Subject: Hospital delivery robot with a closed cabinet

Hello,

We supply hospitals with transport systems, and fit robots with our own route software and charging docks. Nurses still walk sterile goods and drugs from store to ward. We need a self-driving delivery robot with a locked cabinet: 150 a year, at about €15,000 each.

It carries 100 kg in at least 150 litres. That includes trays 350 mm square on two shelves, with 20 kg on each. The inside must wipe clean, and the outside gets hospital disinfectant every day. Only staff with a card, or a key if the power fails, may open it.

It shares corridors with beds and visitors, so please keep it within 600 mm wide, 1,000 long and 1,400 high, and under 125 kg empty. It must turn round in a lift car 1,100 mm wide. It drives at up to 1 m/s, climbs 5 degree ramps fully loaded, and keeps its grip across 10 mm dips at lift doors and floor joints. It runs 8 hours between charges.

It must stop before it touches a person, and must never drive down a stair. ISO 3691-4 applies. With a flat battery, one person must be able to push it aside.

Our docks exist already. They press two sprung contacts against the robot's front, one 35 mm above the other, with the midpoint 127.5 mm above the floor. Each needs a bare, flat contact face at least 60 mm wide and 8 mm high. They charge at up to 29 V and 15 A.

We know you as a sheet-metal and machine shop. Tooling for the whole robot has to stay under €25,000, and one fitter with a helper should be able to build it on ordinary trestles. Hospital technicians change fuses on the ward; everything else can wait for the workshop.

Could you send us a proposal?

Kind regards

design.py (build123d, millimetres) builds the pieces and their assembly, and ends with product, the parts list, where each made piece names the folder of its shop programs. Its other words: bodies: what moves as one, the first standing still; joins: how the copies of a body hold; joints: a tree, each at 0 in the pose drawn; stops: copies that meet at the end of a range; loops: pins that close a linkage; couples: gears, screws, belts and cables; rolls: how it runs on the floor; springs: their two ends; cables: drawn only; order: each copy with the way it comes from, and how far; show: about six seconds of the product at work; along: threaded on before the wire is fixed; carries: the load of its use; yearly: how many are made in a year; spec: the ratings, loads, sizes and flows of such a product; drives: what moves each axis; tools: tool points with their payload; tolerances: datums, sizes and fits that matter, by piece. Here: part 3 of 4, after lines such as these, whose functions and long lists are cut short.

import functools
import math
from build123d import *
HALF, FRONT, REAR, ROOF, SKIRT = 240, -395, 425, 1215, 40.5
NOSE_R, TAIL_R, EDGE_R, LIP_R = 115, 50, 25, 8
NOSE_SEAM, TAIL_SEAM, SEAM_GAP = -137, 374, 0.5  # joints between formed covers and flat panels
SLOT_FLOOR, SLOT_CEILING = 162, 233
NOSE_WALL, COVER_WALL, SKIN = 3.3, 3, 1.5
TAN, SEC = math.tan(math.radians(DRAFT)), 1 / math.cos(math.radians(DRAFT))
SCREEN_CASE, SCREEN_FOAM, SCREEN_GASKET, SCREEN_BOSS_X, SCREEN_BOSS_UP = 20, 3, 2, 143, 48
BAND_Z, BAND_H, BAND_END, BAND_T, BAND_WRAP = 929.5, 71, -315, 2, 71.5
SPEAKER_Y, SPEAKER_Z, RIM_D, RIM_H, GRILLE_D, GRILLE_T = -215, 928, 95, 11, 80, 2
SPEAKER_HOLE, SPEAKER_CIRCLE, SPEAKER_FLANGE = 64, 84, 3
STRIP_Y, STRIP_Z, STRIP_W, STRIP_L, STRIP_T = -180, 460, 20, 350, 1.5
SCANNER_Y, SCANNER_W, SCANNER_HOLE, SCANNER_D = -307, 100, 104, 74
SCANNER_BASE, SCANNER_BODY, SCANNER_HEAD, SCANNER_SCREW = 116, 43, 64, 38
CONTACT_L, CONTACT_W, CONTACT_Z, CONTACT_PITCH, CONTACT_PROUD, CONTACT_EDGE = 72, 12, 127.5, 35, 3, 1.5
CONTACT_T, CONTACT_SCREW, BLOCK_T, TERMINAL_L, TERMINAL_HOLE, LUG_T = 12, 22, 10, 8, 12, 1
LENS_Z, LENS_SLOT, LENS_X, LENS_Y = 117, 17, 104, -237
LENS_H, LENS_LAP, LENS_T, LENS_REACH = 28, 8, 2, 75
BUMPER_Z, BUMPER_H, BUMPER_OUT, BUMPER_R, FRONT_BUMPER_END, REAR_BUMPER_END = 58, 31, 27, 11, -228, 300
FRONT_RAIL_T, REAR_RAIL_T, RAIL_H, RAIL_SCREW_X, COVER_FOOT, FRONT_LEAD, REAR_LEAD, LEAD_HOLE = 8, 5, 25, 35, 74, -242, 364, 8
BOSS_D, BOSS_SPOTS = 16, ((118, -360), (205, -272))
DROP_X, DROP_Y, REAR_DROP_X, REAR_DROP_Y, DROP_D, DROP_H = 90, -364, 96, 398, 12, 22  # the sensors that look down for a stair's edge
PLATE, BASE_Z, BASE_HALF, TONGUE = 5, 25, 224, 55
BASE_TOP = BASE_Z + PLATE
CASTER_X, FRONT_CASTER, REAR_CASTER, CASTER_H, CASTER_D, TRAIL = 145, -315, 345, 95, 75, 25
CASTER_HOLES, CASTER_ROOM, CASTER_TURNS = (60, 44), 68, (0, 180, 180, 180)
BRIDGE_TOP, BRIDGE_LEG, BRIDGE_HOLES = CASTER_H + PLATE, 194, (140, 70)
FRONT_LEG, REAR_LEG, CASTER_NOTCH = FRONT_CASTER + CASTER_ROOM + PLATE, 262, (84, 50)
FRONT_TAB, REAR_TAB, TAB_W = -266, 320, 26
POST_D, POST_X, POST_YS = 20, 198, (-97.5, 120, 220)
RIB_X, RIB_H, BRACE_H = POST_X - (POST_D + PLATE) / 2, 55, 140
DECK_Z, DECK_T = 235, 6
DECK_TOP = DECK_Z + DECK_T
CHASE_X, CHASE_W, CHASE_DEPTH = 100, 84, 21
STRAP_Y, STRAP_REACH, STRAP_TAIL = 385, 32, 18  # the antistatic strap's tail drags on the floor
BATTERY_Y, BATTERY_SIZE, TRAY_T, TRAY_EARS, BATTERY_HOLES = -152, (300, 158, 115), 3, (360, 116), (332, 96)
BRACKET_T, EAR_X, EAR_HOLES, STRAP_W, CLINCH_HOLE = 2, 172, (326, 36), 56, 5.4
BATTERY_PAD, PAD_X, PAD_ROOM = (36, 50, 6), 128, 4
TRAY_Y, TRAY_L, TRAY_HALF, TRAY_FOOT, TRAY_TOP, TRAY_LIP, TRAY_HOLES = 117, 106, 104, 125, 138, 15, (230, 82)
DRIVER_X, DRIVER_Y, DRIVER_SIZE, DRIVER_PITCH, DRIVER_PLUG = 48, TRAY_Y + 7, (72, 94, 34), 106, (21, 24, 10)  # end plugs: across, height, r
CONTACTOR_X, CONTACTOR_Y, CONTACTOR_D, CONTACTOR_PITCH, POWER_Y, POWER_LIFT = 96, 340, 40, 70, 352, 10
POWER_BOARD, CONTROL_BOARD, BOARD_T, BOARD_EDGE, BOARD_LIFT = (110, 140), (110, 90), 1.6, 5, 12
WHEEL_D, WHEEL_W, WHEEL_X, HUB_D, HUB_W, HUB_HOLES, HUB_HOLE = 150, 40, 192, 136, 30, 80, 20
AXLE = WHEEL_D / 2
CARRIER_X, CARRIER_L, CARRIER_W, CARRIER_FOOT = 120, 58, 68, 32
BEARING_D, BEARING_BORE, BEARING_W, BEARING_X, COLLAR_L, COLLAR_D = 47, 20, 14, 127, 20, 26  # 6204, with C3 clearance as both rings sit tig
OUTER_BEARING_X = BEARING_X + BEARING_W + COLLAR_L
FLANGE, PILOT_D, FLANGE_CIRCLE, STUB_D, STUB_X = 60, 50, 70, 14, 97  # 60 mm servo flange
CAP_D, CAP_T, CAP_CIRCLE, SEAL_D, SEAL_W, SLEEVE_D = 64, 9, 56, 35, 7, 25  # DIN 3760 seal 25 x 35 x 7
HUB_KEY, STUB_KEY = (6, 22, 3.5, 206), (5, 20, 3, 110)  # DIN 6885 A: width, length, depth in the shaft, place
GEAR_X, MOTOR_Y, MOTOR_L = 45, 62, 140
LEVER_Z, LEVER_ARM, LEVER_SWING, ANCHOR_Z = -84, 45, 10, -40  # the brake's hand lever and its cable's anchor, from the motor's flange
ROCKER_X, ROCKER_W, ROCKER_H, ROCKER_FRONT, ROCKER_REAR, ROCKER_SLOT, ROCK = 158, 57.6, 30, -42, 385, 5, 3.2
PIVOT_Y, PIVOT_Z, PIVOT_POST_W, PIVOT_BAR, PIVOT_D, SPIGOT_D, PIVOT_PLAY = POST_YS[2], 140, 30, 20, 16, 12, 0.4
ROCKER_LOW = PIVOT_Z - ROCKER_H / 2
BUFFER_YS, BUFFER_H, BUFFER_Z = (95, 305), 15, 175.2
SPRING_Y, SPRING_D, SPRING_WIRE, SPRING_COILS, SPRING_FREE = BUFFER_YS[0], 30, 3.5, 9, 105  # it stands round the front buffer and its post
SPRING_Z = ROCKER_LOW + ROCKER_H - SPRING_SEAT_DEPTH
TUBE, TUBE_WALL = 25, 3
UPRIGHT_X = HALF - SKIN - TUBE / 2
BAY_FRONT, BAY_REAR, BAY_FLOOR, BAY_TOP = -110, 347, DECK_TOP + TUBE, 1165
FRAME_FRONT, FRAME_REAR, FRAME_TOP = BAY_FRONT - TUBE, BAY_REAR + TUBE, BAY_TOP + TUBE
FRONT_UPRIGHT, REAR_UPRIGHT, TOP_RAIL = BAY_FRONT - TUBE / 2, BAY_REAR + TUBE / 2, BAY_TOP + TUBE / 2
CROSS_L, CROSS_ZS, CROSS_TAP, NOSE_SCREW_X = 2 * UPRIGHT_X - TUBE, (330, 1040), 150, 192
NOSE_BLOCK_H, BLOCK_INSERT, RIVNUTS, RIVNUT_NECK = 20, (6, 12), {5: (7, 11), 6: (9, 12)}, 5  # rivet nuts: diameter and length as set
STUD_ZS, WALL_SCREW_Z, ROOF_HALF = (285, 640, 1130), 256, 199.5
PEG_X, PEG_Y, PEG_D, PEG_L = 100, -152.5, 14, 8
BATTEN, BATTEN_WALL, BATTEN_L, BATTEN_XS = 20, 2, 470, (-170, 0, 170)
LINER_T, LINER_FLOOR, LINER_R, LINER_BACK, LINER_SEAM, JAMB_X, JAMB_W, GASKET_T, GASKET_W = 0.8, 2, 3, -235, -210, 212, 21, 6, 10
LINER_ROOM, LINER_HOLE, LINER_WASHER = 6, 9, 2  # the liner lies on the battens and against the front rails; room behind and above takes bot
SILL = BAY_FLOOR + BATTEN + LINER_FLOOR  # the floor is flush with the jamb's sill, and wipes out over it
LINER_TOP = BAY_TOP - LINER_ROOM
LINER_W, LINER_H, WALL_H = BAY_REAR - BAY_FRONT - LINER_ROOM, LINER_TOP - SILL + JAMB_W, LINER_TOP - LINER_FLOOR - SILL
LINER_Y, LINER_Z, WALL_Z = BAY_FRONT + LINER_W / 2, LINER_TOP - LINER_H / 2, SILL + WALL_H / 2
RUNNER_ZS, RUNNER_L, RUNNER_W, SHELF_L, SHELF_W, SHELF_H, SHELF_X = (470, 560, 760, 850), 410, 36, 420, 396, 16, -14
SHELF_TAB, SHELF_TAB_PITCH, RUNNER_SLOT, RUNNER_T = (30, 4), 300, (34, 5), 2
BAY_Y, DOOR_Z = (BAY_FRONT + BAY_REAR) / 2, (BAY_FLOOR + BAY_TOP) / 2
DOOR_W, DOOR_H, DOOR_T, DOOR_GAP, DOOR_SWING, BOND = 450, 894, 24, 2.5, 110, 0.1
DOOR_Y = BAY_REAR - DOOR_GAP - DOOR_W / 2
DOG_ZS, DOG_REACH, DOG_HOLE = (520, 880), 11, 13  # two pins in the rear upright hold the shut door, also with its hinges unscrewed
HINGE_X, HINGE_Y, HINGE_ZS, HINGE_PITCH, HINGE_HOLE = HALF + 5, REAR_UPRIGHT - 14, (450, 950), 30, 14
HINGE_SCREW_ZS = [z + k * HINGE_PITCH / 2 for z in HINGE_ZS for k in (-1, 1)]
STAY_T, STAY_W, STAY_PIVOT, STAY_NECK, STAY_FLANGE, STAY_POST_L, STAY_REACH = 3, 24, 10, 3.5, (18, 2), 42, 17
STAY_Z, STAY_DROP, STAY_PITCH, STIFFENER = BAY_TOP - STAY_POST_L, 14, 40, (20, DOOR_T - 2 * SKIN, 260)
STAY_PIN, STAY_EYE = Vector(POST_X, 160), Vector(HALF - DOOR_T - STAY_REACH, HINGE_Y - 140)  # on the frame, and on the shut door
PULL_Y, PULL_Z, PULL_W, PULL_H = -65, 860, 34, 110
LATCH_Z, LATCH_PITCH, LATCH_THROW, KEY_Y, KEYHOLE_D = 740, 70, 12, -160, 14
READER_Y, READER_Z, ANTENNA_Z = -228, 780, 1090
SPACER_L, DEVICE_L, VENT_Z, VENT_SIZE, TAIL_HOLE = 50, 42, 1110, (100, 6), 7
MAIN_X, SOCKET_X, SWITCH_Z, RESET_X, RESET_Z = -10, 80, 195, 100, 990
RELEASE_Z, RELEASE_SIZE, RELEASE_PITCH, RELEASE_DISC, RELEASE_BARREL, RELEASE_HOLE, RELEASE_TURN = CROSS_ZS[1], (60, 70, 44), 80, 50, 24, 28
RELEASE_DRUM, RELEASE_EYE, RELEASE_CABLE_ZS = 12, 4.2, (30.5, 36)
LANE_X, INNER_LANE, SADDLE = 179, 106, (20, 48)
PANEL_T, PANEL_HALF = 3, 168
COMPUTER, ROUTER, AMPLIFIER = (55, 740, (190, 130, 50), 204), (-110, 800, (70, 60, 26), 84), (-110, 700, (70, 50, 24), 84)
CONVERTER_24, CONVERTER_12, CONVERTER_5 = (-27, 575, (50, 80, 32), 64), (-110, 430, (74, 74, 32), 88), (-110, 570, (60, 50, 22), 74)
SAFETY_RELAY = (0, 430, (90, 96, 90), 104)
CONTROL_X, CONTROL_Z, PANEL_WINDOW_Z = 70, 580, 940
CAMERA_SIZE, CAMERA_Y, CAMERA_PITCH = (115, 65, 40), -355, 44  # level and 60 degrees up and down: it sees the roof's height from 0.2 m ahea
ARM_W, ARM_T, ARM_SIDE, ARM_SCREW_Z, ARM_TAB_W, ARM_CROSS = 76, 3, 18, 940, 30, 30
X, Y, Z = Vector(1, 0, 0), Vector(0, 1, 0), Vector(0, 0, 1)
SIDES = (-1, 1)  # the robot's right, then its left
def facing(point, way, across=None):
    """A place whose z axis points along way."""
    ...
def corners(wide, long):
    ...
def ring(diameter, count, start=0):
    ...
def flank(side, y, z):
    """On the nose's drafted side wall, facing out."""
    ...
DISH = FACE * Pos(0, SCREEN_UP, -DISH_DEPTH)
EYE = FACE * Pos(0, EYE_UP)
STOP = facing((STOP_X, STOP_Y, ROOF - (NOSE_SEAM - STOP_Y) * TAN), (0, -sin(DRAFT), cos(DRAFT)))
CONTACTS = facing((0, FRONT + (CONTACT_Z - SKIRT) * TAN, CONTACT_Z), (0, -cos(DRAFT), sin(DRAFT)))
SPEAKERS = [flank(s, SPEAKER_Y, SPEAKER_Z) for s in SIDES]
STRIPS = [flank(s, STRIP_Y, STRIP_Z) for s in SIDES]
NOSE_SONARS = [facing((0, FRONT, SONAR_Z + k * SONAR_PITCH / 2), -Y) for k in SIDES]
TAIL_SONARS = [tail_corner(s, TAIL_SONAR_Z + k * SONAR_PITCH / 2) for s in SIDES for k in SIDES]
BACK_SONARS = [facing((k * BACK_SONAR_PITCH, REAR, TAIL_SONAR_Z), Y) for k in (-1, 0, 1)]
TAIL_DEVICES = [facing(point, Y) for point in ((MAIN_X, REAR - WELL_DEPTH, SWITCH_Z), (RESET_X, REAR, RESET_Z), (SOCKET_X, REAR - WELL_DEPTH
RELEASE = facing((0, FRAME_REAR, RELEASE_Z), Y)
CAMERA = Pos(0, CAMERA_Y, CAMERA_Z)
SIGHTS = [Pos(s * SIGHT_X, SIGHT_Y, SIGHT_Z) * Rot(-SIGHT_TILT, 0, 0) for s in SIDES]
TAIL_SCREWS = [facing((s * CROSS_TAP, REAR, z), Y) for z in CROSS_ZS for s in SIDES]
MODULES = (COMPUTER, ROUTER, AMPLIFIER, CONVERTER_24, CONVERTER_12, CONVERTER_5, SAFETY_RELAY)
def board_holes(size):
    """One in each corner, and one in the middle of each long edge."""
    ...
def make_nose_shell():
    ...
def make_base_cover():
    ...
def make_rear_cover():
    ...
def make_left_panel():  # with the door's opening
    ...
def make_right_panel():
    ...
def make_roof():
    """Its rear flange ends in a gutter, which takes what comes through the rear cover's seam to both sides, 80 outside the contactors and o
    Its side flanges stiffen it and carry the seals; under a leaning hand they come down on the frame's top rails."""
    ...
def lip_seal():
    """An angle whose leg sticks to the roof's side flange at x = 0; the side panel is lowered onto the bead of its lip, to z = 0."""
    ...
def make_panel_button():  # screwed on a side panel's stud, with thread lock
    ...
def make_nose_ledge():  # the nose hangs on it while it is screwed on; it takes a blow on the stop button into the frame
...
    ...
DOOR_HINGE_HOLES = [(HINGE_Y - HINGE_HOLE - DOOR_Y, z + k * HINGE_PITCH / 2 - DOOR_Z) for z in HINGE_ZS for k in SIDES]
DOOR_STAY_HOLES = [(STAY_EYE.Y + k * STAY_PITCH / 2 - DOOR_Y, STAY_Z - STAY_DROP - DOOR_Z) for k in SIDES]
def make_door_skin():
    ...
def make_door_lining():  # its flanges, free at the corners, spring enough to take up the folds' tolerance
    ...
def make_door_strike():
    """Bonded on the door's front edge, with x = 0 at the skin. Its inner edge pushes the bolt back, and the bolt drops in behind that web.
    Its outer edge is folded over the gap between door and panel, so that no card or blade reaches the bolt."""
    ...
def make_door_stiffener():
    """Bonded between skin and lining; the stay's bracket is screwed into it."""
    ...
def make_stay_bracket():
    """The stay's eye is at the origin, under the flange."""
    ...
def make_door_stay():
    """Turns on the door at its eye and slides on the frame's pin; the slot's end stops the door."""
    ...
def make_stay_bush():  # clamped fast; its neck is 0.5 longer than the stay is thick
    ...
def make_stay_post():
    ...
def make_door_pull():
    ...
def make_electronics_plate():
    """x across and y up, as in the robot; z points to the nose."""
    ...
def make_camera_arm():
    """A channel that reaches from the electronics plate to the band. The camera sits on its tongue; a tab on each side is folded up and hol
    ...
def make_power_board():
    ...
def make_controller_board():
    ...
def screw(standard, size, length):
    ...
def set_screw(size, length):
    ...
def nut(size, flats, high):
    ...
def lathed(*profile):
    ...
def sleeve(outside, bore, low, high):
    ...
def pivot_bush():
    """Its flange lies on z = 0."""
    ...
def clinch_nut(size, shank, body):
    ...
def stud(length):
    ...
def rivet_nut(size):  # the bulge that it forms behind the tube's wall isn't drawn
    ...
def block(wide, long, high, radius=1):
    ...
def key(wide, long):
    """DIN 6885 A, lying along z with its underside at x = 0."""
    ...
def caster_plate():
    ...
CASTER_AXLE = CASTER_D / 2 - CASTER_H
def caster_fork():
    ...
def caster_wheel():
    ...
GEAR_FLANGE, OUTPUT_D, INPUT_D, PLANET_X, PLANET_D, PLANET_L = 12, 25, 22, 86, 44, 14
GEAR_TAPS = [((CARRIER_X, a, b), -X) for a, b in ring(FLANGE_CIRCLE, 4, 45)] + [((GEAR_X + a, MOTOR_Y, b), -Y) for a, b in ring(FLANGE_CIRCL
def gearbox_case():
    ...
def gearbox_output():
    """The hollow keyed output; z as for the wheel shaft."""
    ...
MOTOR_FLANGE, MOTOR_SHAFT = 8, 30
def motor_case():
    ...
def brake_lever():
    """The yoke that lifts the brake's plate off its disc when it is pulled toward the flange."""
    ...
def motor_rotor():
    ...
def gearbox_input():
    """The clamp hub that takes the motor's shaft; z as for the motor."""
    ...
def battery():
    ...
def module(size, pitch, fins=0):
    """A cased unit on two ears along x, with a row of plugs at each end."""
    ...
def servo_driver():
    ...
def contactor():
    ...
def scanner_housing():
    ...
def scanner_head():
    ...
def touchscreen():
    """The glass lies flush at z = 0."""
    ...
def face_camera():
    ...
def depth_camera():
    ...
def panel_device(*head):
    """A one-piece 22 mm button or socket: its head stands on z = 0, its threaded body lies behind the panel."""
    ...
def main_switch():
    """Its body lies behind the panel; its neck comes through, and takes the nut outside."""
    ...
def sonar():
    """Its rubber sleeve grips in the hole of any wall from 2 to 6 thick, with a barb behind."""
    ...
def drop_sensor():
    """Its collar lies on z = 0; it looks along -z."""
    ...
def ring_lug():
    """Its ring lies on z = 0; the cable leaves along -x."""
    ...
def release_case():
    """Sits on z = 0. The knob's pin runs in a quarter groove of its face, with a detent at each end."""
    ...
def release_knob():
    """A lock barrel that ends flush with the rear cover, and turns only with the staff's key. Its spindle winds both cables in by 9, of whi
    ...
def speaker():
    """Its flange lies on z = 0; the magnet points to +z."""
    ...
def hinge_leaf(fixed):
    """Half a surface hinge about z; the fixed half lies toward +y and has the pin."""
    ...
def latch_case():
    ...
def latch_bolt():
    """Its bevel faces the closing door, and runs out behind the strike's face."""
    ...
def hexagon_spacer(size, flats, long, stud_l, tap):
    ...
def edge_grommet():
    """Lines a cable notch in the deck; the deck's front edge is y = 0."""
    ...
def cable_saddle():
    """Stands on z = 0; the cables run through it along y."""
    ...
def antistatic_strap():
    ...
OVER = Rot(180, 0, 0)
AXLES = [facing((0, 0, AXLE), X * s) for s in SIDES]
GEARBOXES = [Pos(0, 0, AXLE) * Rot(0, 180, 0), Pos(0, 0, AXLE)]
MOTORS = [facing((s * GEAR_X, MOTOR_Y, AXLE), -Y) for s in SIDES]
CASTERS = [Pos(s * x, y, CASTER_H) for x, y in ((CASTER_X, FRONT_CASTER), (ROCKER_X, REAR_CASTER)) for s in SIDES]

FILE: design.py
ROCKERS = [Pos(s * ROCKER_X, 0, ROCKER_LOW) for s in SIDES]
FORKS = [place * Rot(0, 0, turn) for place, turn in zip(CASTERS, CASTER_TURNS)]
PANEL = facing((0, FRAME_FRONT, 0), -Y)
DOOR = facing((HALF, DOOR_Y, DOOR_Z), X)
LATCH = facing((UPRIGHT_X, FRAME_FRONT, LATCH_Z), -Y)
CONTROL = PANEL * Pos(CONTROL_X, CONTROL_Z, BOARD_LIFT)
STAY = Plane(STAY_EYE + Z * (STAY_Z - (STAY_NECK + STAY_T) / 2), STAY_PIN - STAY_EYE, Z).location
STAY_PIVOTS = [tuple(p)[:2] for p in (STAY_EYE, STAY_PIN)]


def on_axles(x):
    return [a * Pos(0, 0, x) for a in AXLES]


def on_panel(unit):
    return PANEL * Pos(unit[0], unit[1], PANEL_T)


def behind(places, depth):
    return [p * Pos(0, 0, -depth) * OVER for p in places]


def under(points, z):
    return [facing((x, y, z), -Z) for x, y in points]


def above(points, z):
    return [Pos(x, y, z) for x, y in points]


SIDE_STUDS = [facing((s * HALF, y, z), X * -s) for s in SIDES for y in (FRONT_UPRIGHT, REAR_UPRIGHT) for z in STUD_ZS]
COVER_BOSSES = [(s * x, y) for x, y in BOSS_SPOTS for s in SIDES]
SCREEN_BOSSES = behind([DISH * Pos(p) for p in corners(2 * SCREEN_BOSS_X, 2 * SCREEN_BOSS_UP)], NOSE_WALL)
BLOCKS = [(s * NOSE_SCREW_X, z) for s in SIDES for z in CROSS_ZS]
RUNNERS = [Pos(SHELF_X, LINER_Y, z) * Rot(0, 0, turn) * Pos(0, LINER_T - LINER_W / 2, 0) for turn in (0, 180) for z in RUNNER_ZS]
TERMINALS = behind([CONTACTS * Pos(0, k * CONTACT_PITCH / 2) for k in SIDES], CONTACT_T - CONTACT_PROUD)
LINER_FIXINGS = [facing((s * x, BAY_FRONT + LINER_T, z), Y) for x in (CROSS_TAP, NOSE_SCREW_X) for s in SIDES for z in CROSS_ZS]
CASTER_BOLTS = [c * Pos(p) for c in CASTERS for p in corners(*CASTER_HOLES)]
STRAP_STUDS = [(x, BATTERY_Y + y) for x, y in corners(*EAR_HOLES)]
AT = {
    "Caster screw": behind(CASTER_BOLTS[:8], 3),
    "Caster nut": [p * Pos(0, 0, PLATE) for p in CASTER_BOLTS[:8]],
    "Block screw, thread lock": behind(CASTER_BOLTS[8:], 3),
    "Post screw": under(POSTS, BASE_Z),
    "Brace bolt": [facing((x + math.copysign(POST_D / 2, x), y, BASE_TOP + BRACE_H), X * x) for x, y in POSTS[:2]],
    "Brace nut": [facing((x - math.copysign(POST_D / 2 + PLATE, x), y, BASE_TOP + BRACE_H), X * -x) for x, y in POSTS[:2]],
    "Pivot bush": [r * facing((k * ROCKER_W / 2, PIVOT_Y, ROCKER_H / 2), X * k) for r in ROCKERS for k in SIDES],
    "Pivot washer": [facing((s * (POST_X + POST_D / 2), PIVOT_Y, PIVOT_Z), X * s) for s in SIDES],
    "Pivot screw, thread lock": [facing((s * (POST_X + POST_D / 2 + 3), PIVOT_Y, PIVOT_Z), X * s) for s in SIDES],
    "Rocker screw, thread lock": [r * Pos(x, y, ROCKER_H) for r in ROCKERS for x, y in ROCKER_SCREWS],
    "Rocker spring": [Pos(s * ROCKER_X, SPRING_Y, SPRING_Z) for s in SIDES],

    "Deck screw": above(BUFFERS, DECK_TOP),
    "Frame screw": above(POSTS, DECK_TOP + TUBE_WALL),
    "Gearbox screw, thread lock": [a * Pos(p) for a in on_axles(CARRIER_X + CARRIER_L - BOLT_SINK) for p in ring(FLANGE_CIRCLE, 4, 45)],
    "Motor screw, thread lock": behind([m * Pos(p) for m in MOTORS for p in ring(FLANGE_CIRCLE, 4, 45)], MOTOR_FLANGE),
    "Cap screw": [a * Pos(p) for a in on_axles(CARRIER_X + CARRIER_L + CAP_T) for p in ring(CAP_CIRCLE, 4)],
    "Wheel screw, thread lock": on_axles(WHEEL_X + HUB_W + WHEEL_WASHER),
    "Battery stud": above(STRAP_STUDS, BASE_Z - TRAY_T),
    "Battery nut": above(STRAP_STUDS, BASE_Z + BRACKET_T),
    "Battery screw": under(BATTERY_SCREWS, BASE_Z - TRAY_T),
    "Tray screw": above(TRAY_SCREWS, BASE_TOP + BRACKET_T),
    "Driver screw, thread lock": [Pos(x, DRIVER_Y + y, TRAY_TOP + 3) for x, y in corners(2 * DRIVER_X, DRIVER_PITCH)],
    "Board spacer": POWER_SPACERS,
    "Board standoff": [CONTROL * Pos(x, y, -BOARD_LIFT) for x, y in board_holes(CONTROL_BOARD)],
    "Board screw": [b * Pos(x, y, BOARD_T) for b, size in ((POWER, POWER_BOARD), (CONTROL, CONTROL_BOARD)) for x, y in board_holes(size)],
    "Contactor screw": above(CONTACTOR_SCREWS, BRIDGE_TOP + 4),
    "Drop sensor": above(DROPS, BRIDGE_TOP) + SIGHTS,
    "Sensor nut": under(DROPS, CASTER_H) + behind(SIGHTS, ARM_T),
    "Scanner screw": under([(x, SCANNER_Y + y) for x, y in corners(2 * SCANNER_SCREW, 2 * SCANNER_SCREW)], SCANNER_BASE - BRACKET_T),
    "Bracket screw": [Pos(x, SCANNER_Y + y, BRIDGE_TOP + BRACKET_T) for x, y in corners(*BRIDGE_HOLES)],
    "Strap screw": under([(0, STRAP_Y)], BASE_Z - 1.5),
    "Wall screw": [facing((s * UPRIGHT_X, FRAME_FRONT - SKIN, WALL_SCREW_Z), -Y) for s in SIDES],
    "Ledge screw": [facing((s * CROSS_TAP, FRAME_FRONT - SKIN - BRACKET_T, TOP_RAIL), -Y) for s in SIDES],
    "Roof screw": [facing((s * CROSS_TAP, FRAME_REAR + SKIN, TOP_RAIL), Y) for s in SIDES],
    "Panel stud": SIDE_STUDS,
    "Panel button": [p * Pos(0, 0, SKIN) for p in SIDE_STUDS],
    "Foot standoff": under(FEET, SKIRT + SKIN),
    "Foot screw": under(FEET, BASE_Z),
    "Liner washer": LINER_FIXINGS,
    "Liner screw": [p * Pos(0, 0, LINER_WASHER) for p in LINER_FIXINGS[:4]],
    "Plate screw": [PANEL * Pos(s * CROSS_TAP, z, PANEL_T) for s in SIDES for z in CROSS_ZS],
    "Unit screw": [on_panel(unit) * Pos(s * unit[3] / 2, 0, 2) for unit in MODULES for s in SIDES],
    "Arm screw": [PANEL * Pos(x, ARM_SCREW_Z + y, PANEL_T + ARM_T) for x, y in corners(CAMERA_PITCH, 30)],
    "Camera screw": behind([CAMERA * Pos(s * CAMERA_PITCH / 2, 0) for s in SIDES], ARM_T),
    "Door nut": behind([DOOR * Pos(p) for p in DOOR_HINGE_HOLES], SKIN),
    "Door screw": [DOOR * Pos(x, y, 4) for x, y in DOOR_HINGE_HOLES],
    "Hinge screw": [facing((HALF + 4, REAR_UPRIGHT, z), X) for z in HINGE_SCREW_ZS],
    "Stay screw": behind([DOOR * Pos(p) for p in DOOR_STAY_HOLES], DOOR_T + STAY_T),
    "Stay bush": under(STAY_PIVOTS, STAY_Z),
    "Eye screw": under(STAY_PIVOTS[:1], STAY_Z - STAY_NECK - STAY_FLANGE[1]),
    "Eye nut": above(STAY_PIVOTS[:1], STAY_Z + STAY_T),
    "Pin screw, thread lock": under(STAY_PIVOTS[1:], STAY_Z - STAY_NECK - STAY_FLANGE[1]),
    "Pin rivet nut": under(STAY_PIVOTS[1:], BAY_TOP) + [facing((UPRIGHT_X, BAY_REAR, z), -Y) for z in DOG_ZS],
    "Dog bolt, thread lock": [facing((UPRIGHT_X, BAY_REAR - DOG_REACH, z), -Y) for z in DOG_ZS],
    "Latch screw": [LATCH * Pos(0, s * LATCH_PITCH / 2, 3) for s in SIDES],
    "Cover boss": under(COVER_BOSSES, SLOT_FLOOR - COVER_WALL),
    "Screen boss": SCREEN_BOSSES,
    "Boss insert": under(COVER_BOSSES, BRIDGE_TOP) + [p * Pos(0, 0, SCREEN_BOSS_L) for p in SCREEN_BOSSES],
    "Cover screw": under(COVER_BOSSES, CASTER_H),
    "Clamp screw": [p * Pos(0, 0, SCREEN_BOSS_L + BRACKET_T) for p in SCREEN_BOSSES],
    "Contact screw": behind([CONTACTS * Pos(p) for p in corners(2 * CONTACT_SCREW, CONTACT_PITCH)], COVER_WALL + BLOCK_T),
    "Terminal spacer": TERMINALS,
    "Ring lug": [p * Pos(0, 0, TERMINAL_L) for p in TERMINALS],
    "Terminal washer": [p * Pos(0, 0, TERMINAL_L + LUG_T) for p in TERMINALS],
    "Terminal screw": [p * Pos(0, 0, TERMINAL_L + LUG_T + 0.5) for p in TERMINALS],
    "Rail screw": behind(rail_screws(FRONT, FRONT_TAB, BUMPER_Z), FRONT_RAIL_T + PLATE) + behind(rail_screws(REAR, REAR_TAB, BUMPER_Z), REAR_RAIL_T + PLATE),
    "Speaker rim": SPEAKERS,
    "Speaker grille": [p * Pos(0, 0, RIM_H - GRILLE_T) for p in SPEAKERS],
    "Speaker": behind(SPEAKERS, NOSE_WALL),
    "Speaker screw": behind([s * Pos(p) for s in SPEAKERS for p in ring(SPEAKER_CIRCLE, 4, 45)], NOSE_WALL + SPEAKER_FLANGE),
    "Side strip": STRIPS,
    "Light bar": behind(STRIPS, NOSE_WALL),
    "Corner light": [facing((s * (HALF - LENS_IN - LENS_T), LENS_Y - 16, LENS_Z), X * -s) for s in SIDES],
    "Antenna": behind([flank(s, SPEAKER_Y, ANTENNA_Z) for s in SIDES], NOSE_WALL),
    "Card reader": behind([flank(1, READER_Y, READER_Z)], NOSE_WALL),
    "Ultrasonic sensor": NOSE_SONARS + TAIL_SONARS + BACK_SONARS,
    "Nose peg": behind([facing((s * PEG_X, PEG_Y, ROOF - (NOSE_SEAM - PEG_Y) * TAN), Plane(STOP).z_dir) for s in SIDES], NOSE_WALL),
    "Device nut": behind([STOP], NOSE_WALL) + TAIL_DEVICES[:1] + behind(TAIL_DEVICES[1:], COVER_WALL),
    "Cable sleeve": [facing((HALF, y, BUMPER_Z), X) for y in (FRONT_LEAD, REAR_LEAD)],
    "Cable saddle": under([(s * x, y) for s in SIDES for x, y in ((LANE_X, 20), (LANE_X, 160), (INNER_LANE, 20))] + [(MAIN_X - 5, 140)], DECK_Z)
    + [PANEL * Pos(x, z, PANEL_T) for x, z in ((91, 350), (114, 375), (140, 480), (-58, 660))],
    "Block insert": [facing((x, FRAME_FRONT, z), Y) for x, z in BLOCKS],
    "Nose screw": [p * Pos(0, 0, LINER_WASHER) for p in LINER_FIXINGS[4:]],
    "Release screw": [RELEASE * Pos(s * RELEASE_PITCH / 2, 0, 3) for s in SIDES],
    "Cover spacer": [p * Pos(0, 0, FRAME_REAR - REAR) for p in TAIL_SCREWS],
    "Rear screw": TAIL_SCREWS,
}
# one under each screw that goes into the frame's tubes
AT["Rivet nut"] = [p * Pos(0, 0, -clamped) for name, clamped in (
    ("Wall screw", SKIN), ("Ledge screw", SKIN + BRACKET_T), ("Roof screw", SKIN), ("Liner screw", LINER_T + LINER_WASHER), ("Latch screw", 3), ("Plate screw", PANEL_T), ("Cover spacer", 0), ("Hinge screw", 4 + SKIN), ("Release screw", 3)) for p in AT[name]]
# and one behind each screw that holds a unit on thin sheet
AT["Clinch nut"] = behind(AT["Driver screw, thread lock"], 3 + BRACKET_T) + behind(AT["Unit screw"], 2 + PANEL_T) + behind(AT["Arm screw"], ARM_T + PANEL_T)
SCREWS = {
    **dict.fromkeys(("Caster screw", "Block screw, thread lock", "Eye screw"), ("ISO7380", 6, 16)), "Pin screw, thread lock": ("ISO4762", 6, 60), "Post screw": ("ISO7380", 8, 20), "Brace bolt": ("ISO7380", 8, 35), "Deck screw": ("ISO7380", 6, 20), "Frame screw": ("ISO4762", 8, 25),
    "Pivot screw, thread lock": ("ISO7380", 6, 16), "Rocker screw, thread lock": ("ISO4762", 8, 40), "Dog bolt, thread lock": ("ISO4026", 6, 25),
    "Gearbox screw, thread lock": ("ISO4762", 5, 50), "Motor screw, thread lock": ("ISO4762", 5, 16), "Cap screw": ("ISO7380", 4, 16), "Wheel screw, thread lock": ("ISO7380", 8, 20),
    **dict.fromkeys(("Battery screw", "Tray screw", "Bracket screw", "Strap screw"), ("ISO7380", 5, 8)),
    **dict.fromkeys(("Contactor screw", "Scanner screw", "Door screw", "Rear screw"), ("ISO7380", 5, 10)),
    **dict.fromkeys(("Wall screw", "Roof screw", "Stay screw"), ("ISO7380", 5, 12)),
    **dict.fromkeys(("Ledge screw", "Latch screw", "Hinge screw", "Release screw", "Terminal screw"), ("ISO7380", 5, 16)),
    **dict.fromkeys(("Driver screw, thread lock", "Unit screw", "Clamp screw"), ("ISO7380", 4, 8)),
    **dict.fromkeys(("Arm screw", "Camera screw", "Contact screw", "Rail screw"), ("ISO7380", 4, 10)),
    **dict.fromkeys(("Foot screw", "Cover screw"), ("ISO7380", 4, 12)),
    **dict.fromkeys(("Liner screw", "Plate screw"), ("ISO7380", 5, 14)),
    "Board screw": ("ISO7380", 3, 6), "Nose screw": ("ISO7380", 5, 35), "Speaker screw": ("TAPPING", 2.9, 13),
}


def placed(places, piece):
    return [place * piece for place in places]


def fitted(name, piece=None):
    return placed(AT[name], piece or screw(*SCREWS[name]))


if __name__ == "__main__":
    assembly = Compound(children=[
        Pos(0, 0, BASE_Z) * make_base_plate(),  # Base plate-1
        Pos() * make_front_bridge(),  # Front bridge-1
        Pos() * make_rear_bridge(),  # Rear bridge-1
        *placed([Pos(s * RIB_X, FRONT_LEG, BASE_TOP) for s in SIDES], make_chassis_rib()),  # Chassis rib
        *placed(CASTERS, caster_plate()),  # Caster plate
        *placed(FORKS, caster_fork()),  # Caster fork
        *placed([c * facing((0, -TRAIL, CASTER_AXLE), X) for c in FORKS], caster_wheel()),  # Caster wheel
        *fitted("Caster screw"),  # Caster screw
        *fitted("Caster nut", nut(6, 10, 7)),  # Caster nut
        *placed(above(POSTS[:4], BASE_TOP), make_deck_post()),  # Deck post
        *placed(above(POSTS[4:], BASE_TOP), make_pivot_post()),  # Pivot post
        *fitted("Post screw"),  # Post screw
        *fitted("Brace bolt"),  # Brace bolt
        *fitted("Brace nut", nut(8, 13, 9.2)),  # Brace nut
        facing((0, PIVOT_Y, PIVOT_Z), X) * make_rocker_shaft(),  # Rocker shaft-1
        *fitted("Pivot washer", sleeve(17, 6.4, 0, 3)),  # Pivot washer
        *fitted("Pivot screw, thread lock"),  # Pivot screw, thread lock
        *placed(ROCKERS, make_rocker()),  # Rocker
        *fitted("Pivot bush", pivot_bush()),  # Pivot bush
        *placed(CASTERS[2:], make_caster_block()),  # Caster block
        *fitted("Block screw, thread lock"),  # Block screw, thread lock
        *placed(on_axles(CARRIER_X), make_wheel_carrier()),  # Wheel carrier
        *fitted("Rocker screw, thread lock"),  # Rocker screw, thread lock
        *placed(AXLES, make_wheel_shaft()),  # Wheel shaft
        *placed([a * Pos(0, 0, x) for a in AXLES for x in (BEARING_X, OUTER_BEARING_X)], sleeve(28.6, BEARING_BORE, 0, BEARING_W)),  # Bearing inner ring
        *placed([a * Pos(0, 0, x) for a in AXLES for x in (BEARING_X, OUTER_BEARING_X)], sleeve(BEARING_D, 28.7, 0, BEARING_W)),  # Bearing outer ring
        *placed(on_axles(CARRIER_X + CARRIER_L), make_bearing_cap()),  # Bearing cap
        *placed(on_axles(CARRIER_X + CARRIER_L + SEAL_Z), lathed((SLEEVE_D + 4, 0), (SEAL_D + 0.2, 0), (SEAL_D + 0.2, SEAL_W), (SLEEVE_D + 2, SEAL_W), (SLEEVE_D, 3), (SLEEVE_D, 2))),  # Shaft seal
        *fitted("Cap screw"),  # Cap screw
        *placed(on_axles(OUTER_BEARING_X + BEARING_W), make_seal_sleeve()),  # Seal sleeve
        *placed([a * Pos(BEARING_BORE / 2 - HUB_KEY[2], 0, HUB_KEY[3]) for a in AXLES], key(*HUB_KEY[:2])),  # Wheel key
        *placed([a * Pos(STUB_D / 2 - STUB_KEY[2], 0, STUB_KEY[3]) for a in AXLES], key(*STUB_KEY[:2])),  # Gearbox key
        *placed(on_axles(WHEEL_X), make_wheel_hub()),  # Wheel hub
        *placed(on_axles(WHEEL_X), make_tyre()),  # Tyre
        *placed(on_axles(WHEEL_X + HUB_W), make_wheel_washer()),  # Wheel washer
        *fitted("Wheel screw, thread lock"),  # Wheel screw, thread lock
        *placed(GEARBOXES, gearbox_case()),  # Gearbox case
        *placed(AXLES, gearbox_output()),  # Gearbox output
        *placed(MOTORS, gearbox_input()),  # Gearbox input
        *fitted("Gearbox screw, thread lock"),  # Gearbox screw, thread lock
        *placed(MOTORS, motor_case()),  # Motor stator
        *placed(MOTORS, motor_rotor()),  # Motor rotor
        *placed(MOTORS, brake_lever()),  # Brake lever
        *fitted("Motor screw, thread lock"),  # Motor screw, thread lock
        Pos(0, BATTERY_Y, BASE_Z - TRAY_T) * make_battery_tray(),  # Battery tray-1
        *fitted("Battery stud", stud(12)),  # Battery stud
        Pos(0, BATTERY_Y, BASE_Z) * battery(),  # Battery-1
        Pos(0, BATTERY_Y, BASE_Z) * make_battery_strap(),  # Battery strap-1
        *placed(under([(s * PAD_X, BATTERY_Y) for s in SIDES], BASE_Z + BATTERY_SIZE[2] + PAD_ROOM), make_battery_pad()),  # Battery pad
        *fitted("Battery nut", nut(4, 7, 5)),  # Battery nut
        *fitted("Battery screw"),  # Battery screw
        Pos(0, TRAY_Y, BASE_TOP) * make_driver_tray(),  # Driver tray-1
        *fitted("Tray screw"),  # Tray screw
        *placed([Pos(s * DRIVER_X, DRIVER_Y, TRAY_TOP) for s in SIDES], servo_driver()),  # Servo driver
        *fitted("Driver screw, thread lock"),  # Driver screw, thread lock
        *fitted("Clinch nut", clinch_nut(4, CLINCH_HOLE, 7.9)),  # Clinch nut
        POWER * make_power_board(),  # Power board-1
        CONTROL * make_controller_board(),  # Controller board-1
        *fitted("Board spacer", hexagon_spacer(3, 5.5, POWER_LIFT, 6, 6)),  # Board spacer
        *fitted("Board standoff", sleeve(4.2, 3, 0, BOARD_LIFT)),  # Board standoff
        *fitted("Board screw"),  # Board screw
        *placed([Pos(s * CONTACTOR_X, CONTACTOR_Y, BRIDGE_TOP) for s in SIDES], contactor()),  # Contactor
        *fitted("Contactor screw"),  # Contactor screw
        Pos(0, SCANNER_Y, BRIDGE_TOP) * make_scanner_bracket(),  # Scanner bracket-1
        Pos(0, SCANNER_Y, SCANNER_BASE) * scanner_housing(),  # Lidar housing-1
        Pos(0, SCANNER_Y, SCANNER_BASE + SCANNER_BODY) * scanner_head(),  # Lidar head-1
        *fitted("Scanner screw"),  # Scanner screw
        *fitted("Bracket screw"),  # Bracket screw
        *fitted("Drop sensor", drop_sensor()),  # Drop sensor
        *fitted("Sensor nut", nut(DROP_D, 17, 4)),  # Sensor nut
        Pos(0, STRAP_Y, BASE_Z) * antistatic_strap(),  # Antistatic strap-1
        *fitted("Strap screw"),  # Strap screw
        *fitted("Rocker spring", make_rocker_spring()),  # Rocker spring
        Pos(0, 0, DECK_Z) * make_deck(),  # Deck-1
        *placed([Pos(s * CHASE_X, FRAME_FRONT, DECK_Z) for s in SIDES], edge_grommet()),  # Edge grommet
        *fitted("Cable saddle", cable_saddle()),  # Cable saddle
        *placed(above(BUFFERS, BUFFER_Z), make_buffer_post()),  # Buffer post
        *placed(above(BUFFERS, BUFFER_Z), lathed((0, -BUFFER_H), (17, -BUFFER_H), (20, -BUFFER_H + 2), (20, 0), (6, 0), (6, 15), (0, 15))),  # Rubber buffer
        *fitted("Deck screw"),  # Deck screw
        *placed([Pos(s * UPRIGHT_X, FRONT_UPRIGHT, DECK_TOP) for s in SIDES], make_front_upright()),  # Front upright
        *placed([Pos(s * UPRIGHT_X, REAR_UPRIGHT, DECK_TOP) for s in SIDES], make_rear_upright()),  # Rear upright
        *placed([facing((s * UPRIGHT_X, BAY_FRONT, z), Y) for z in (BAY_FLOOR - TUBE / 2, TOP_RAIL) for s in SIDES], make_side_rail()),  # Side rail
        *placed([facing((-CROSS_L / 2, y, z), X, -Z) for y, zs in ((FRONT_UPRIGHT, (*CROSS_ZS, TOP_RAIL)), (REAR_UPRIGHT, (*CROSS_ZS, TOP_RAIL, BAY_FLOOR - TUBE / 2))) for z in zs], make_cross_rail()),  # Cross rail
        *placed([facing((-CROSS_L / 2, y, BAY_FLOOR - TUBE / 2), X) for y in POST_YS], make_floor_bearer()),  # Floor bearer
        facing((-CROSS_L / 2, STAY_PIN.Y, TOP_RAIL), X) * make_stay_rail(),  # Stay rail-1
        *placed([facing((x, BAY_FRONT, BAY_FLOOR + BATTEN / 2), Y) for x in BATTEN_XS], make_floor_batten()),  # Floor batten
        *fitted("Rivet nut", rivet_nut(5)),  # Rivet nut
        *fitted("Pin rivet nut", rivet_nut(6)),  # Pin rivet nut
        *fitted("Frame screw"),  # Frame screw
        Pos(0, FRAME_FRONT, 0) * make_slot_wall(),  # Slot wall-1
        *fitted("Wall screw"),  # Wall screw
        Pos() * make_right_panel(),  # Right panel-1
        Pos() * make_left_panel(),  # Left panel-1
        *fitted("Panel stud", stud(8)),  # Panel stud
        *fitted("Panel button", make_panel_button()),  # Panel button
        *fitted("Foot standoff", sleeve(7.1, 4, 0, 12)),  # Foot standoff
        *fitted("Foot screw"),  # Foot screw
        Pos() * make_roof(),  # Roof-1
        *placed([Pos(s * ROOF_HALF, BAY_Y, ROOF - SKIN) * Rot(0, 0, turn) for s, turn in zip(SIDES, (180, 0))], lip_seal()),  # Roof seal
        *fitted("Roof screw"),  # Roof screw
        Pos() * make_nose_ledge(),  # Nose ledge-1
        *fitted("Ledge screw"),  # Ledge screw
        Pos(0, LINER_Y, WALL_Z) * make_liner_wall(),  # Liner wall-1
        facing((LINER_SEAM, BAY_FRONT + LINER_W, WALL_Z), -Y) * make_liner_back(),  # Liner back-1
        Pos(0, LINER_Y, SILL - LINER_FLOOR) * make_liner_floor(),  # Liner floor-1
        Pos(0, LINER_Y, LINER_TOP - LINER_FLOOR) * make_liner_ceiling(),  # Liner ceiling-1
        facing((LINER_MOUTH, LINER_Y, LINER_Z), X) * make_door_jamb(),  # Door jamb-1
        facing((JAMB_X, LINER_Y, LINER_Z), X) * make_door_gasket(),  # Door gasket-1
        *placed(RUNNERS, make_shelf_runner()),  # Shelf runner
        *placed([Pos(SHELF_X, LINER_Y, z + RUNNER_T + SHELF_H) * OVER for z in RUNNER_ZS[1::2]], make_shelf()),  # Shelf
        *fitted("Liner washer", sleeve(15, 5.3, 0, LINER_WASHER)),  # Liner washer
        *fitted("Liner screw"),  # Liner screw
        DOOR * make_door_skin(),  # Door skin-1
        DOOR * make_door_lining(),  # Door lining-1
        facing((HALF, DOOR_Y - DOOR_W / 2, LATCH_Z), -Y) * make_door_strike(),  # Door strike-1
        *fitted("Dog bolt, thread lock", set_screw(*SCREWS["Dog bolt, thread lock"][1:])),  # Dog bolt, thread lock
        DOOR * Pos(PULL_Y - DOOR_Y, PULL_Z - DOOR_Z) * make_door_pull(),  # Door pull-1
        *placed([Pos(HINGE_X, HINGE_Y, z) for z in HINGE_ZS], hinge_leaf(True)),  # Hinge frame leaf
        *placed([Pos(HINGE_X, HINGE_Y, z) for z in HINGE_ZS], hinge_leaf(False)),  # Hinge door leaf
        *fitted("Door nut", clinch_nut(5, 6.4, 8.7)),  # Door nut
        *fitted("Door screw"),  # Door screw
        *fitted("Hinge screw"),  # Hinge screw
        facing((HALF - DOOR_T / 2, STAY_EYE.Y, STAY_Z - STAY_DROP), Y, Z) * make_door_stiffener(),  # Door stiffener-1
        Pos(STAY_EYE + Z * STAY_Z) * make_stay_bracket(),  # Stay bracket-1
        *fitted("Stay screw"),  # Stay screw
        STAY * make_door_stay(),  # Door stay-1
        Pos(STAY_PIN + Z * STAY_Z) * make_stay_post(),  # Stay post-1
        *fitted("Stay bush", make_stay_bush()),  # Stay bush
        *fitted("Eye screw"),  # Eye screw
        *fitted("Eye nut", nut(6, 10, 7)),  # Eye nut
        *fitted("Pin screw, thread lock"),  # Pin screw, thread lock
        LATCH * latch_case(),  # Latch case-1
        LATCH * latch_bolt(),  # Latch bolt-1
        *fitted("Latch screw"),  # Latch screw
        PANEL * make_electronics_plate(),  # Electronics plate-1
        *fitted("Plate screw"),  # Plate screw

        on_panel(COMPUTER) * module(*COMPUTER[2:], 14),  # Computer-1
        on_panel(ROUTER) * module(*ROUTER[2:]),  # Wireless unit-1
        on_panel(AMPLIFIER) * module(*AMPLIFIER[2:]),  # Audio amplifier-1
        on_panel(CONVERTER_24) * module(*CONVERTER_24[2:], 5),  # Converter 24 V-1
        on_panel(CONVERTER_12) * module(*CONVERTER_12[2:], 7),  # Converter 12 V-1
        on_panel(CONVERTER_5) * module(*CONVERTER_5[2:], 6),  # Converter 5 V-1
        on_panel(SAFETY_RELAY) * module(*SAFETY_RELAY[2:]),  # Safety relay-1
        *fitted("Unit screw"),  # Unit screw
        Pos() * make_camera_arm(),  # Camera arm-1
        *fitted("Arm screw"),  # Arm screw
        CAMERA * depth_camera(),  # Depth camera-1
        *fitted("Camera screw"),  # Camera screw
        Pos() * make_base_cover(),  # Base cover-1
        *fitted("Cover boss", make_cover_boss()),  # Cover boss
        *fitted("Boss insert", sleeve(5, 4, -8, 0)),  # Boss insert
        *fitted("Cover screw"),  # Cover screw
        *placed([Pos(0, 0, LENS_Z) * Rot(0, turn, 0) for turn in (180, 0)], make_corner_lens()),  # Corner lens
        *fitted("Corner light", block(40, 14, 4)),  # Corner light
        CONTACTS * Pos(0, 0, -COVER_WALL) * make_contact_block(),  # Contact block-1
        *placed([CONTACTS * Pos(0, k * CONTACT_PITCH / 2, CONTACT_PROUD - CONTACT_T) for k in SIDES], make_charging_strip()),  # Charging strip
        *fitted("Contact screw"),  # Contact screw
        *fitted("Terminal spacer", sleeve(10, 5.3, 0, TERMINAL_L)),  # Terminal spacer
        *fitted("Ring lug", ring_lug()),  # Ring lug
        *fitted("Terminal washer", sleeve(10, 5.3, 0, 0.5)),  # Terminal washer
        *fitted("Terminal screw"),  # Terminal screw
        Pos(0, 0, BUMPER_Z) * make_front_rail(),  # Front rail-1
        Pos(0, 0, BUMPER_Z) * make_rear_rail(),  # Rear rail-1
        *fitted("Rail screw"),  # Rail screw
        *fitted("Cable sleeve", sleeve(LEAD_HOLE + 0.3, 4.6, -8, 0)),  # Cable sleeve
        Pos(0, 0, BUMPER_Z) * bumper(FRONT, FRONT_BUMPER_END, NOSE_R),  # Front bumper-1
        Pos(0, 0, BUMPER_Z) * bumper(REAR, REAR_BUMPER_END, TAIL_R),  # Rear bumper-1
        Pos() * make_nose_shell(),  # Nose shell-1
        *placed([Pos(x, FRAME_FRONT, z) * Rot(0, 0 if x > 0 else 180, 0) for x, z in BLOCKS], make_nose_block()),  # Nose block
        *fitted("Block insert", sleeve(6, 5, -10, 0)),  # Block insert
        *fitted("Nose screw"),  # Nose screw
        *fitted("Nose peg", make_nose_peg()),  # Nose peg
        Pos(0, 0, BAND_Z) * make_band(),  # Band-1
        Pos(0, 0, BAND_Z) * make_camera_window(),  # Camera window-1
        DISH * touchscreen(),  # Touchscreen-1
        DISH * Pos(0, 0, -NOSE_WALL - SCREEN_FOAM) * make_screen_gasket(),  # Screen gasket-1
        *fitted("Screen boss", make_screen_boss()),  # Screen boss
        *placed(behind([DISH * Pos(0, k * SCREEN_BOSS_UP) for k in SIDES], NOSE_WALL + SCREEN_BOSS_L), make_screen_clamp()),  # Screen clamp
        *fitted("Clamp screw"),  # Clamp screw
        EYE * make_camera_bezel(),  # Camera bezel-1
        EYE * face_camera(),  # Face camera-1
        STOP * panel_device((30, 0), (30, 6), (31, 7), (32, 15), (40, 18), (40, 22), (34, 23), (0, 24)),  # Stop button-1
        *fitted("Speaker rim", make_speaker_rim()),  # Speaker rim
        *fitted("Speaker grille", make_speaker_grille()),  # Speaker grille
        *fitted("Speaker", speaker()),  # Speaker
        *fitted("Speaker screw"),  # Speaker screw
        *fitted("Side strip", make_side_strip()),  # Side strip
        *fitted("Light bar", block(STRIP_W + 8, STRIP_L + 10, 8)),  # Light bar
        *fitted("Antenna", block(20, 90, 3)),  # Antenna
        *fitted("Card reader", block(60, 80, 10, 4)),  # Card reader
        *fitted("Ultrasonic sensor", sonar()),  # Ultrasonic sensor
        Pos() * make_rear_cover(),  # Rear cover-1
        TAIL_DEVICES[0] * main_switch(),  # Main switch-1
        TAIL_DEVICES[1] * panel_device((27, 0), (25, 2), (18, 2), (18, 1.5), (0, 1.5)),  # Reset button-1
        RELEASE * release_case(),  # Release case-1
        RELEASE * release_knob(),  # Release knob-1
        *fitted("Release screw"),  # Release screw
        TAIL_DEVICES[2] * panel_device((30, 0), (30, 3), (26, 3), (26, 12), (0, 12)),  # Charge socket-1
        *fitted("Device nut", nut(22, 26, 4)),  # Device nut
        *fitted("Cover spacer", hexagon_spacer(5, 10, SPACER_L, 10, 12)),  # Cover spacer
        *fitted("Rear screw"),  # Rear screw
    ])


# ---------------------------------------------------------------- product

def xyz(point):
    return [round(v, 3) + 0 for v in Vector(point)]


def copies(name, *numbers):
    """Names of copies: those numbered, or all that AT places."""
    return [f"{name}-{k}" for k in numbers or range(1, len(AT[name]) + 1)]


def put(names, way=Z, travel=300):
    return {"put": [names] if isinstance(names, str) else list(names), "from": xyz(way), "travel": travel}


def fit(name, *numbers, travel=45, back=False):
    """Steps that bring copies in along their own axes, like directions together."""
    ways = {}
    for k in numbers or range(1, len(AT[name]) + 1):
        ways.setdefault(tuple(xyz(Plane(AT[name][k - 1]).z_dir * (-1 if back else 1))), []).append(f"{name}-{k}")
    return [put(names, way, travel) for way, names in ways.items()]


def steer(name, *moves):
    """A step of several straight moves, from the place outward."""
    return {"put": [name], "path": [xyz(move) for move in moves]}


def group(name, steps, way, travel, **more):
    return [{"group": name, "steps": steps}, put("@" + name, way, travel) | more]


def first(*names):
    return {"put": list(names)}


def made(name, material, finish):
    return {name: {"folder": name.lower().replace(" ", "_"), "material": material, "finish": finish}}


def bought(name, what, finish, material, grams, threads=()):
    return {name: {"bought": what, "finish": finish, "material": material, "grams": grams, **({"threads": list(threads)} if threads else {})}}


def thread(male, size, pitch, start, end):
    return {"male": male, "d": size, "pitch": pitch, "from": xyz(start), "to": xyz(end)}


def lead(diameter, finish, *points, on=()):
    """A cable along straight runs with round bends. on: the bodies that its first points move with; the rest stays with the chassis."""
    points, bodies = [Vector(p) for p in points], [*on, *["chassis"] * len(points)]
    ways = [(b - a).normalized() for a, b in zip(points, points[1:])]
    reach = [0, *(3.6 * diameter * math.tan(math.radians(u.get_angle(v)) / 2) for u, v in zip(ways, ways[1:])), 0]
    through = [[bodies[0], xyz(points[0]), xyz(ways[0])]]
    for k in range(1, len(points) - 1):
        cut = reach[k] * min(1, *((points[k + i] - points[k]).length * 0.98 / (reach[k] + reach[k + i]) for i in SIDES))
        through += [[bodies[k], xyz(points[k] - ways[k - 1] * cut), xyz(ways[k - 1])], [bodies[k], xyz(points[k] + ways[k] * cut), xyz(ways[k])]]
    return {"d": diameter, "finish": finish, "through": through + [["chassis", xyz(points[-1]), xyz(ways[-1])]]}


def bowden(s, name):
    """From a brake's lever forward through its anchor, in a wide loop back over the rockers' shaft, and up the back to the release."""
    x, low, high, back, wide = s * GEAR_X, AXLE + LEVER_ARM, 212, FRAME_REAR + RELEASE_SIZE[2] / 2, 46
    end = Vector(-RELEASE_EYE, FRAME_REAR + RELEASE_CABLE_ZS[s > 0], RELEASE_Z - RELEASE_EYE)
    chassis = [((x, 70, high), Y), ((x, back - wide, high), Y), ((x, back, high + wide), Z), ((x, back, 800), Z), (end - Z * 50, Z)]
    return {"d": 5, "finish": "black plastic", "through": [
        [f"{name} brake lever", [x, MOTOR_Y - LEVER_Z - 4, low], [0, -1, 0]], [f"{name} rocker", [x, 70, low], [0, -1, 0]], ["chassis", [x, 70 - wide, low + wide], [0, 0, 1]],
        *(["chassis", xyz(point), xyz(way)] for point, way in chassis), ["knob", xyz(end), [0, 0, 1]]]}


WHITE, WHITE_PAINT, BLACK_PAINT = "#f4f6fa plastic", "#f4f6fa paint", "#26282c paint"
AL_SHEET, AL_BAR, AL_TUBE, STEEL, STAINLESS = "aluminium 5052-H32", "aluminium 6061-T6", "aluminium 6063-T6", "mild steel S235", "stainless steel 304"
GEARBOX = "right-angle planetary gearbox, size 60, two stages 20:1, 28 N m, hollow keyed output 14, clamp input 14"
MOTOR = "brushless servo motor 24 V 200 W 0.64 N m 3000 rpm, flange 60, with spring-applied brake 1.3 N m and its hand release lever, 2500-line encoder and Hall sensors"
BEARING = "deep groove ball bearing 6204-2RS C3, 20 x 47 x 14"
CASTER = "swivel plate caster 75, polyurethane, sealed ball races, 80 kg"
LIDAR = "2D lidar laser scanner 24 V 8 W, 30 m, Ethernet, with two protective-field outputs and four inputs that select its field"
SAFETY = ("configurable safety relay 24 V with speed monitor for two encoders: 20 safe inputs, each set to manual reset or automatic restart, "
          "two groups of safe outputs 2 A, four field-select outputs and three 24 V status outputs")
HINGE = "surface friction hinge 50 x 52, 0.5 N m"
LOCK = "electric slam lock, bevelled bolt sprung out with 8 N and deadlocked while the door is shut, drawn by a geared motor 24 V 8 W, 60 N, stroke 12, with door sensor and key override"
BRAKE_RELEASE = "quarter-turn brake release with a flush cylinder lock, whose key comes out only with the brakes on, detents, two Bowden cables and a normally closed switch"
PANEL_THREAD = [thread(True, 22, 1, (0, 0, 0), (0, 0, -16))]
NAMES = ("right", "left")
CASTER_NAMES = ("front right", "front left", "rear right", "rear left")

PIECES = {}
for names, material, finish in (
    (("Nose shell", "Base cover", "Rear cover", "Speaker grille", "Screen boss", "Cover boss", "Nose block", "Nose peg"), "ABS", WHITE),
    (("Speaker rim", "Camera bezel", "Door pull"), "ABS", "#30363e plastic"),
    (("Contact block",), "ABS V0", "black plastic"),
    (("Band",), "PC", "#3a424c plastic"),
    (("Camera window",), "PC", "#161c26 plastic"),
    (("Corner lens",), "PC", "#b9bfd6 plastic"),
    (("Side strip",), "acrylic", "#2c3640 plastic"),
    (("Right panel", "Left panel", "Roof", "Slot wall", "Door skin", "Door lining"), AL_SHEET, WHITE_PAINT),
    (("Front rail", "Rear rail", "Electronics plate", "Camera arm", "Deck", "Nose ledge"), AL_SHEET, "aluminium"),
    (("Deck post", "Pivot post", "Buffer post", "Rocker", "Caster block", "Wheel carrier", "Bearing cap", "Wheel hub", "Stay post", "Door stiffener"), AL_BAR, "aluminium"),
    (("Front upright", "Rear upright", "Side rail", "Cross rail", "Floor bearer", "Floor batten", "Stay rail"), AL_TUBE, "aluminium"),
    (("Base plate", "Front bridge", "Rear bridge", "Chassis rib"), STEEL, BLACK_PAINT),
    (("Battery tray", "Battery strap", "Driver tray", "Scanner bracket", "Screen clamp"), "steel DC01", "zinc steel"),
    (("Wheel washer",), STEEL, "zinc steel"),
    (("Wheel shaft", "Rocker shaft"), "steel C45", "blackened steel"),
    (("Seal sleeve", "Panel button"), "stainless steel 303", "stainless steel"),
    (("Liner wall", "Liner back", "Liner floor", "Liner ceiling", "Door jamb", "Shelf runner", "Shelf", "Door stay", "Stay bracket", "Door strike"), STAINLESS, "stainless steel"),
    (("Charging strip", "Stay bush"), "brass C360", "brass"),
    (("Tyre",), "TPU", "#a9b0bc plastic"),
    (("Door gasket", "Screen gasket", "Battery pad"), "foam", "grey foam"),
    (("Power board", "Controller board"), "FR4", "green"),
    (("Rocker spring",), "spring steel", "zinc steel"),
):
    for name in names:
        PIECES |= made(name, material, finish)
PIECES |= {name: {"bought": f"{standard} {'' if standard == 'TAPPING' else 'M'}{size}x{length}"} for name, (standard, size, length) in SCREWS.items()}
PIECES |= {name: {"bought": what} for name, what in (
    ("Board standoff", "STANDOFF M3x12"), ("Foot standoff", "STANDOFF M4x12"), ("Panel stud", "STUD M4x8"), ("Battery stud", "STUD M4x12"),
    ("Battery nut", "ISO10511 M4"), ("Caster nut", "ISO7040 M6"), ("Eye nut", "ISO7040 M6"), ("Brace nut", "ISO7040 M8"), ("Clinch nut", "CLINCH M4"), ("Door nut", "CLINCH M5"), ("Boss insert", "INSERT M4x8"), ("Block insert", "INSERT M5x10"),
    ("Terminal washer", "DIN137 M5"))}
PIECES["Panel stud"]["finish"] = WHITE_PAINT  # its flush head is coated with the panel
for entry in (
    ("Caster plate", CASTER, "zinc steel", "steel", 200), ("Caster fork", CASTER, "zinc steel", "steel", 220), ("Caster wheel", CASTER, "#d9772a plastic", "polyurethane", 190),
    ("Bearing inner ring", BEARING, "steel", "steel", 36), ("Bearing outer ring", BEARING, "steel", "steel", 70),
    ("Pivot washer", "DIN 7349 thick washer M6", "zinc steel", "steel", 5),
    ("Liner washer", "thick sealing washer 5.3 x 15 x 2, stainless with a bonded EPDM face", "stainless steel", "stainless steel", 2.5),
    *((name, f"blind rivet nut M{size}, flush head, for 3 mm wall", "zinc steel", "steel", grams, [thread(False, size, pitch, (0, 0, -RIVNUT_NECK), (0, 0, -RIVNUTS[size][1]))])
      for name, size, pitch, grams in (("Rivet nut", 5, 0.8, 2), ("Pin rivet nut", 6, 1, 3.5))),
    ("Pivot bush", "flanged plain bush 16 x 18 x 17, flange 24 x 1, steel backed, PTFE lined", "#6a6a62 paint", "steel", 8),
    ("Shaft seal", "radial lip seal DIN 3760 25 x 35 x 7 NBR", "black rubber", "rubber NBR", 6),
    ("Wheel key", "parallel key DIN 6885 A 6 x 6 x 22", "steel", "steel", 6), ("Gearbox key", "parallel key DIN 6885 A 5 x 5 x 20", "steel", "steel", 4),
    ("Gearbox case", GEARBOX, "aluminium", "aluminium", 1500, [thread(False, 5, 0.8, p, Vector(p) + way * GEAR_FLANGE) for p, way in GEAR_TAPS]),
    ("Gearbox output", GEARBOX, "steel", "steel", 250), ("Gearbox input", GEARBOX, "steel", "steel", 150),
    ("Motor stator", MOTOR, "black paint", "aluminium", 1250), ("Motor rotor", MOTOR, "steel", "steel", 350), ("Brake lever", MOTOR, "zinc steel", "steel", 50),
    ("Release case", BRAKE_RELEASE, "black plastic", "PA6-GF30", 420), ("Release knob", BRAKE_RELEASE, "chrome", "zinc", 90),
    ("Rubber buffer", "rubber buffer 20 x 15 with stud M6", "black rubber", "rubber NR", 12, [thread(True, 6, 1, (0, 0, 0), (0, 0, 15))]),
    ("Battery", "LiFePO4 battery pack 25.6 V 40 Ah with BMS protection, thermistor, 50 A fuse and CAN", "#2f5fa8 paint", "aluminium", 9000),
    ("Servo driver", "brushless servo driver 24 V, 12 A rated, 30 A peak, CAN, with two safe-torque-off inputs, an encoder output and a brake output with a supply of its own", "black paint", "aluminium", 380),
    ("Contactor", "DC contactor 50 A, coil 24 V with suppressor, with auxiliary contact", "black plastic", "PBT-GF30", 200),
    ("Lidar housing", LIDAR, "#1c2028 plastic", "aluminium", 550, [thread(False, 5, 0.8, (x, y, 0), (x, y, 11)) for x, y in corners(2 * SCANNER_SCREW, 2 * SCANNER_SCREW)]),
    ("Lidar head", LIDAR, "#7a1420 plastic", "PC", 250),
    ("Antistatic strap", "antistatic strap, conductive rubber, 20 wide", "black rubber", "rubber", 3),
    ("Edge grommet", "rubber edge grommet strip for 6 mm plate, self-adhesive", "black rubber", "rubber EPDM", 5),
    ("Roof seal", "self-adhesive angle lip seal 12 x 13 x 2, 502 long", "black rubber", "rubber EPDM", 30),
    ("Cable sleeve", "rubber cable sleeve 4.6 x 8.3 x 8", "black rubber", "rubber EPDM", 0.4),
    ("Cable saddle", "cable saddle with latch 20 x 48, self-adhesive", "white plastic", "PA6", 2.5),
    ("Hinge frame leaf", HINGE, "stainless steel", "stainless steel", 55), ("Hinge door leaf", HINGE, "stainless steel", "stainless steel", 45),
    ("Latch case", LOCK, "zinc steel", "steel", 220), ("Latch bolt", LOCK, "stainless steel", "stainless steel", 35),
    ("Computer", "fanless industrial computer 12 V 30 W", "#3c4046 paint", "aluminium", 1400),
    ("Wireless unit", "Wi-Fi client and lift-call radio 12 V 4 W", "#3c4046 paint", "aluminium", 150),
    ("Audio amplifier", "audio amplifier module 12 V 2 x 10 W", "#3c4046 paint", "aluminium", 90),
    ("Converter 24 V", "DC-DC buck-boost converter 18 to 36 V in, 24 V 4 A out", "aluminium", "aluminium", 200),
    ("Converter 12 V", "DC-DC converter 24 V to 12 V 10 A", "aluminium", "aluminium", 300),
    ("Converter 5 V", "DC-DC converter 24 V to 5 V 5 A", "aluminium", "aluminium", 110),
    ("Safety relay", SAFETY, "#e8c020 plastic", "PA6", 560),
    ("Depth camera", "time-of-flight depth camera USB 5 V 4.5 W, 120 x 120 degrees, 0.25 to 2.9 m", "black plastic", "ABS", 350, [thread(False, 4, 0.7, (s * CAMERA_PITCH / 2, 0, 0), (s * CAMERA_PITCH / 2, 0, 9)) for s in SIDES]),
    ("Corner light", "LED module 24 V 1 W, self-adhesive", "white plastic", "PC", 4),
    ("Light bar", "RGB LED light bar 24 V 3 W, 360 long, self-adhesive", "aluminium", "aluminium", 80),
    ("Front bumper", "rubber safety bumper 31 x 27, four-wire, moulded to a contour of R 115, 720 long", "#22282c rubber", "rubber EPDM", 420),
    ("Rear bumper", "rubber safety bumper 31 x 27, four-wire, moulded to a contour of R 50, 690 long", "#22282c rubber", "rubber EPDM", 400),
    ("Touchscreen", "open-frame touchscreen 10.1 inch, picture 223 x 125 in a glass of 249 x 139, 12 V 7 W, HDMI and USB", "#3a4656 plastic", "aluminium", 900),
    ("Face camera", "camera module USB 5 V 1 W", "#10141a plastic", "ABS", 20),
    ("Stop button", "emergency stop button 22 mm, head 40, two normally closed contacts, twist release", "#b8303c plastic", "PA6", 55, PANEL_THREAD),
    ("Main switch", "rotary battery switch, neck 22 mm, 48 V 50 A", "#b8303c plastic", "PA6", 130, [thread(True, 22, 1, (0, 0, -COVER_WALL), (0, 0, 6))]),
    ("Reset button", "flat push button 22 mm, 24 V, normally open", "#2f5fa8 plastic", "PA6", 30, PANEL_THREAD),
    ("Charge socket", "charge socket 22 mm, two poles 29 V 20 A and a normally closed pilot contact that the plug opens, with cap", "black plastic", "PA6", 30, PANEL_THREAD),
    ("Device nut", "panel nut M22 x 1", "black plastic", "PA6", 2, [thread(False, 22, 1, (0, 0, 0), (0, 0, 4))]),
    ("Speaker", "loudspeaker 3 inch 8 ohm 10 W", "black paint", "steel", 190),
    ("Antenna", "flat antenna 2.4 and 5 GHz, self-adhesive", "black plastic", "ABS", 8),
    ("Card reader", "RFID card reader 13.56 MHz 5 V 0.5 W, self-adhesive", "black plastic", "ABS", 45),
    ("Ultrasonic sensor", "ultrasonic sensor 40 kHz 5 V, RS-485 with its own address, head 16, in rubber sleeve", "#20262e rubber", "rubber", 8),
    ("Drop sensor", "laser time-of-flight sensor M12, 24 V 0.6 W, 20 to 2000 mm, whose switching output opens within 10 ms when the taught floor is missing", "black plastic", "PBT-GF30", 20, [thread(True, DROP_D, 1, (0, 0, 0), (0, 0, -15))]),
    ("Sensor nut", "sensor nut M12 x 1", "black plastic", "PA6", 1, [thread(False, DROP_D, 1, (0, 0, 0), (0, 0, 4))]),
    ("Terminal spacer", "brass spacer 10 x 5.3 x 8, tinned", "brass", "brass", 4),
    ("Ring lug", "crimp ring lug M5 for 2.5 mm2, tinned copper", "zinc steel", "copper", 2),
    ("Board spacer", "hexagon spacer M3 x 10, male and female", "brass", "brass", 2, [thread(True, 3, 0.5, (0, 0, 0), (0, 0, -6)), thread(False, 3, 0.5, (0, 0, POWER_LIFT), (0, 0, POWER_LIFT - 6))]),
    ("Cover spacer", "hexagon spacer M5 x 50, male and female", "zinc steel", "steel", 32, [thread(True, 5, 0.8, (0, 0, 0), (0, 0, -10)), thread(False, 5, 0.8, (0, 0, SPACER_L), (0, 0, SPACER_L - 12))]),
):
    PIECES |= bought(*entry)

BODIES, JOINS, STOPS, SPRINGS, COUPLES, DRIVES, ROCKER_STEPS = {"chassis": ["Base plate-1"], "knob": ["Release knob-1"]}, [], [], [], [], [], []
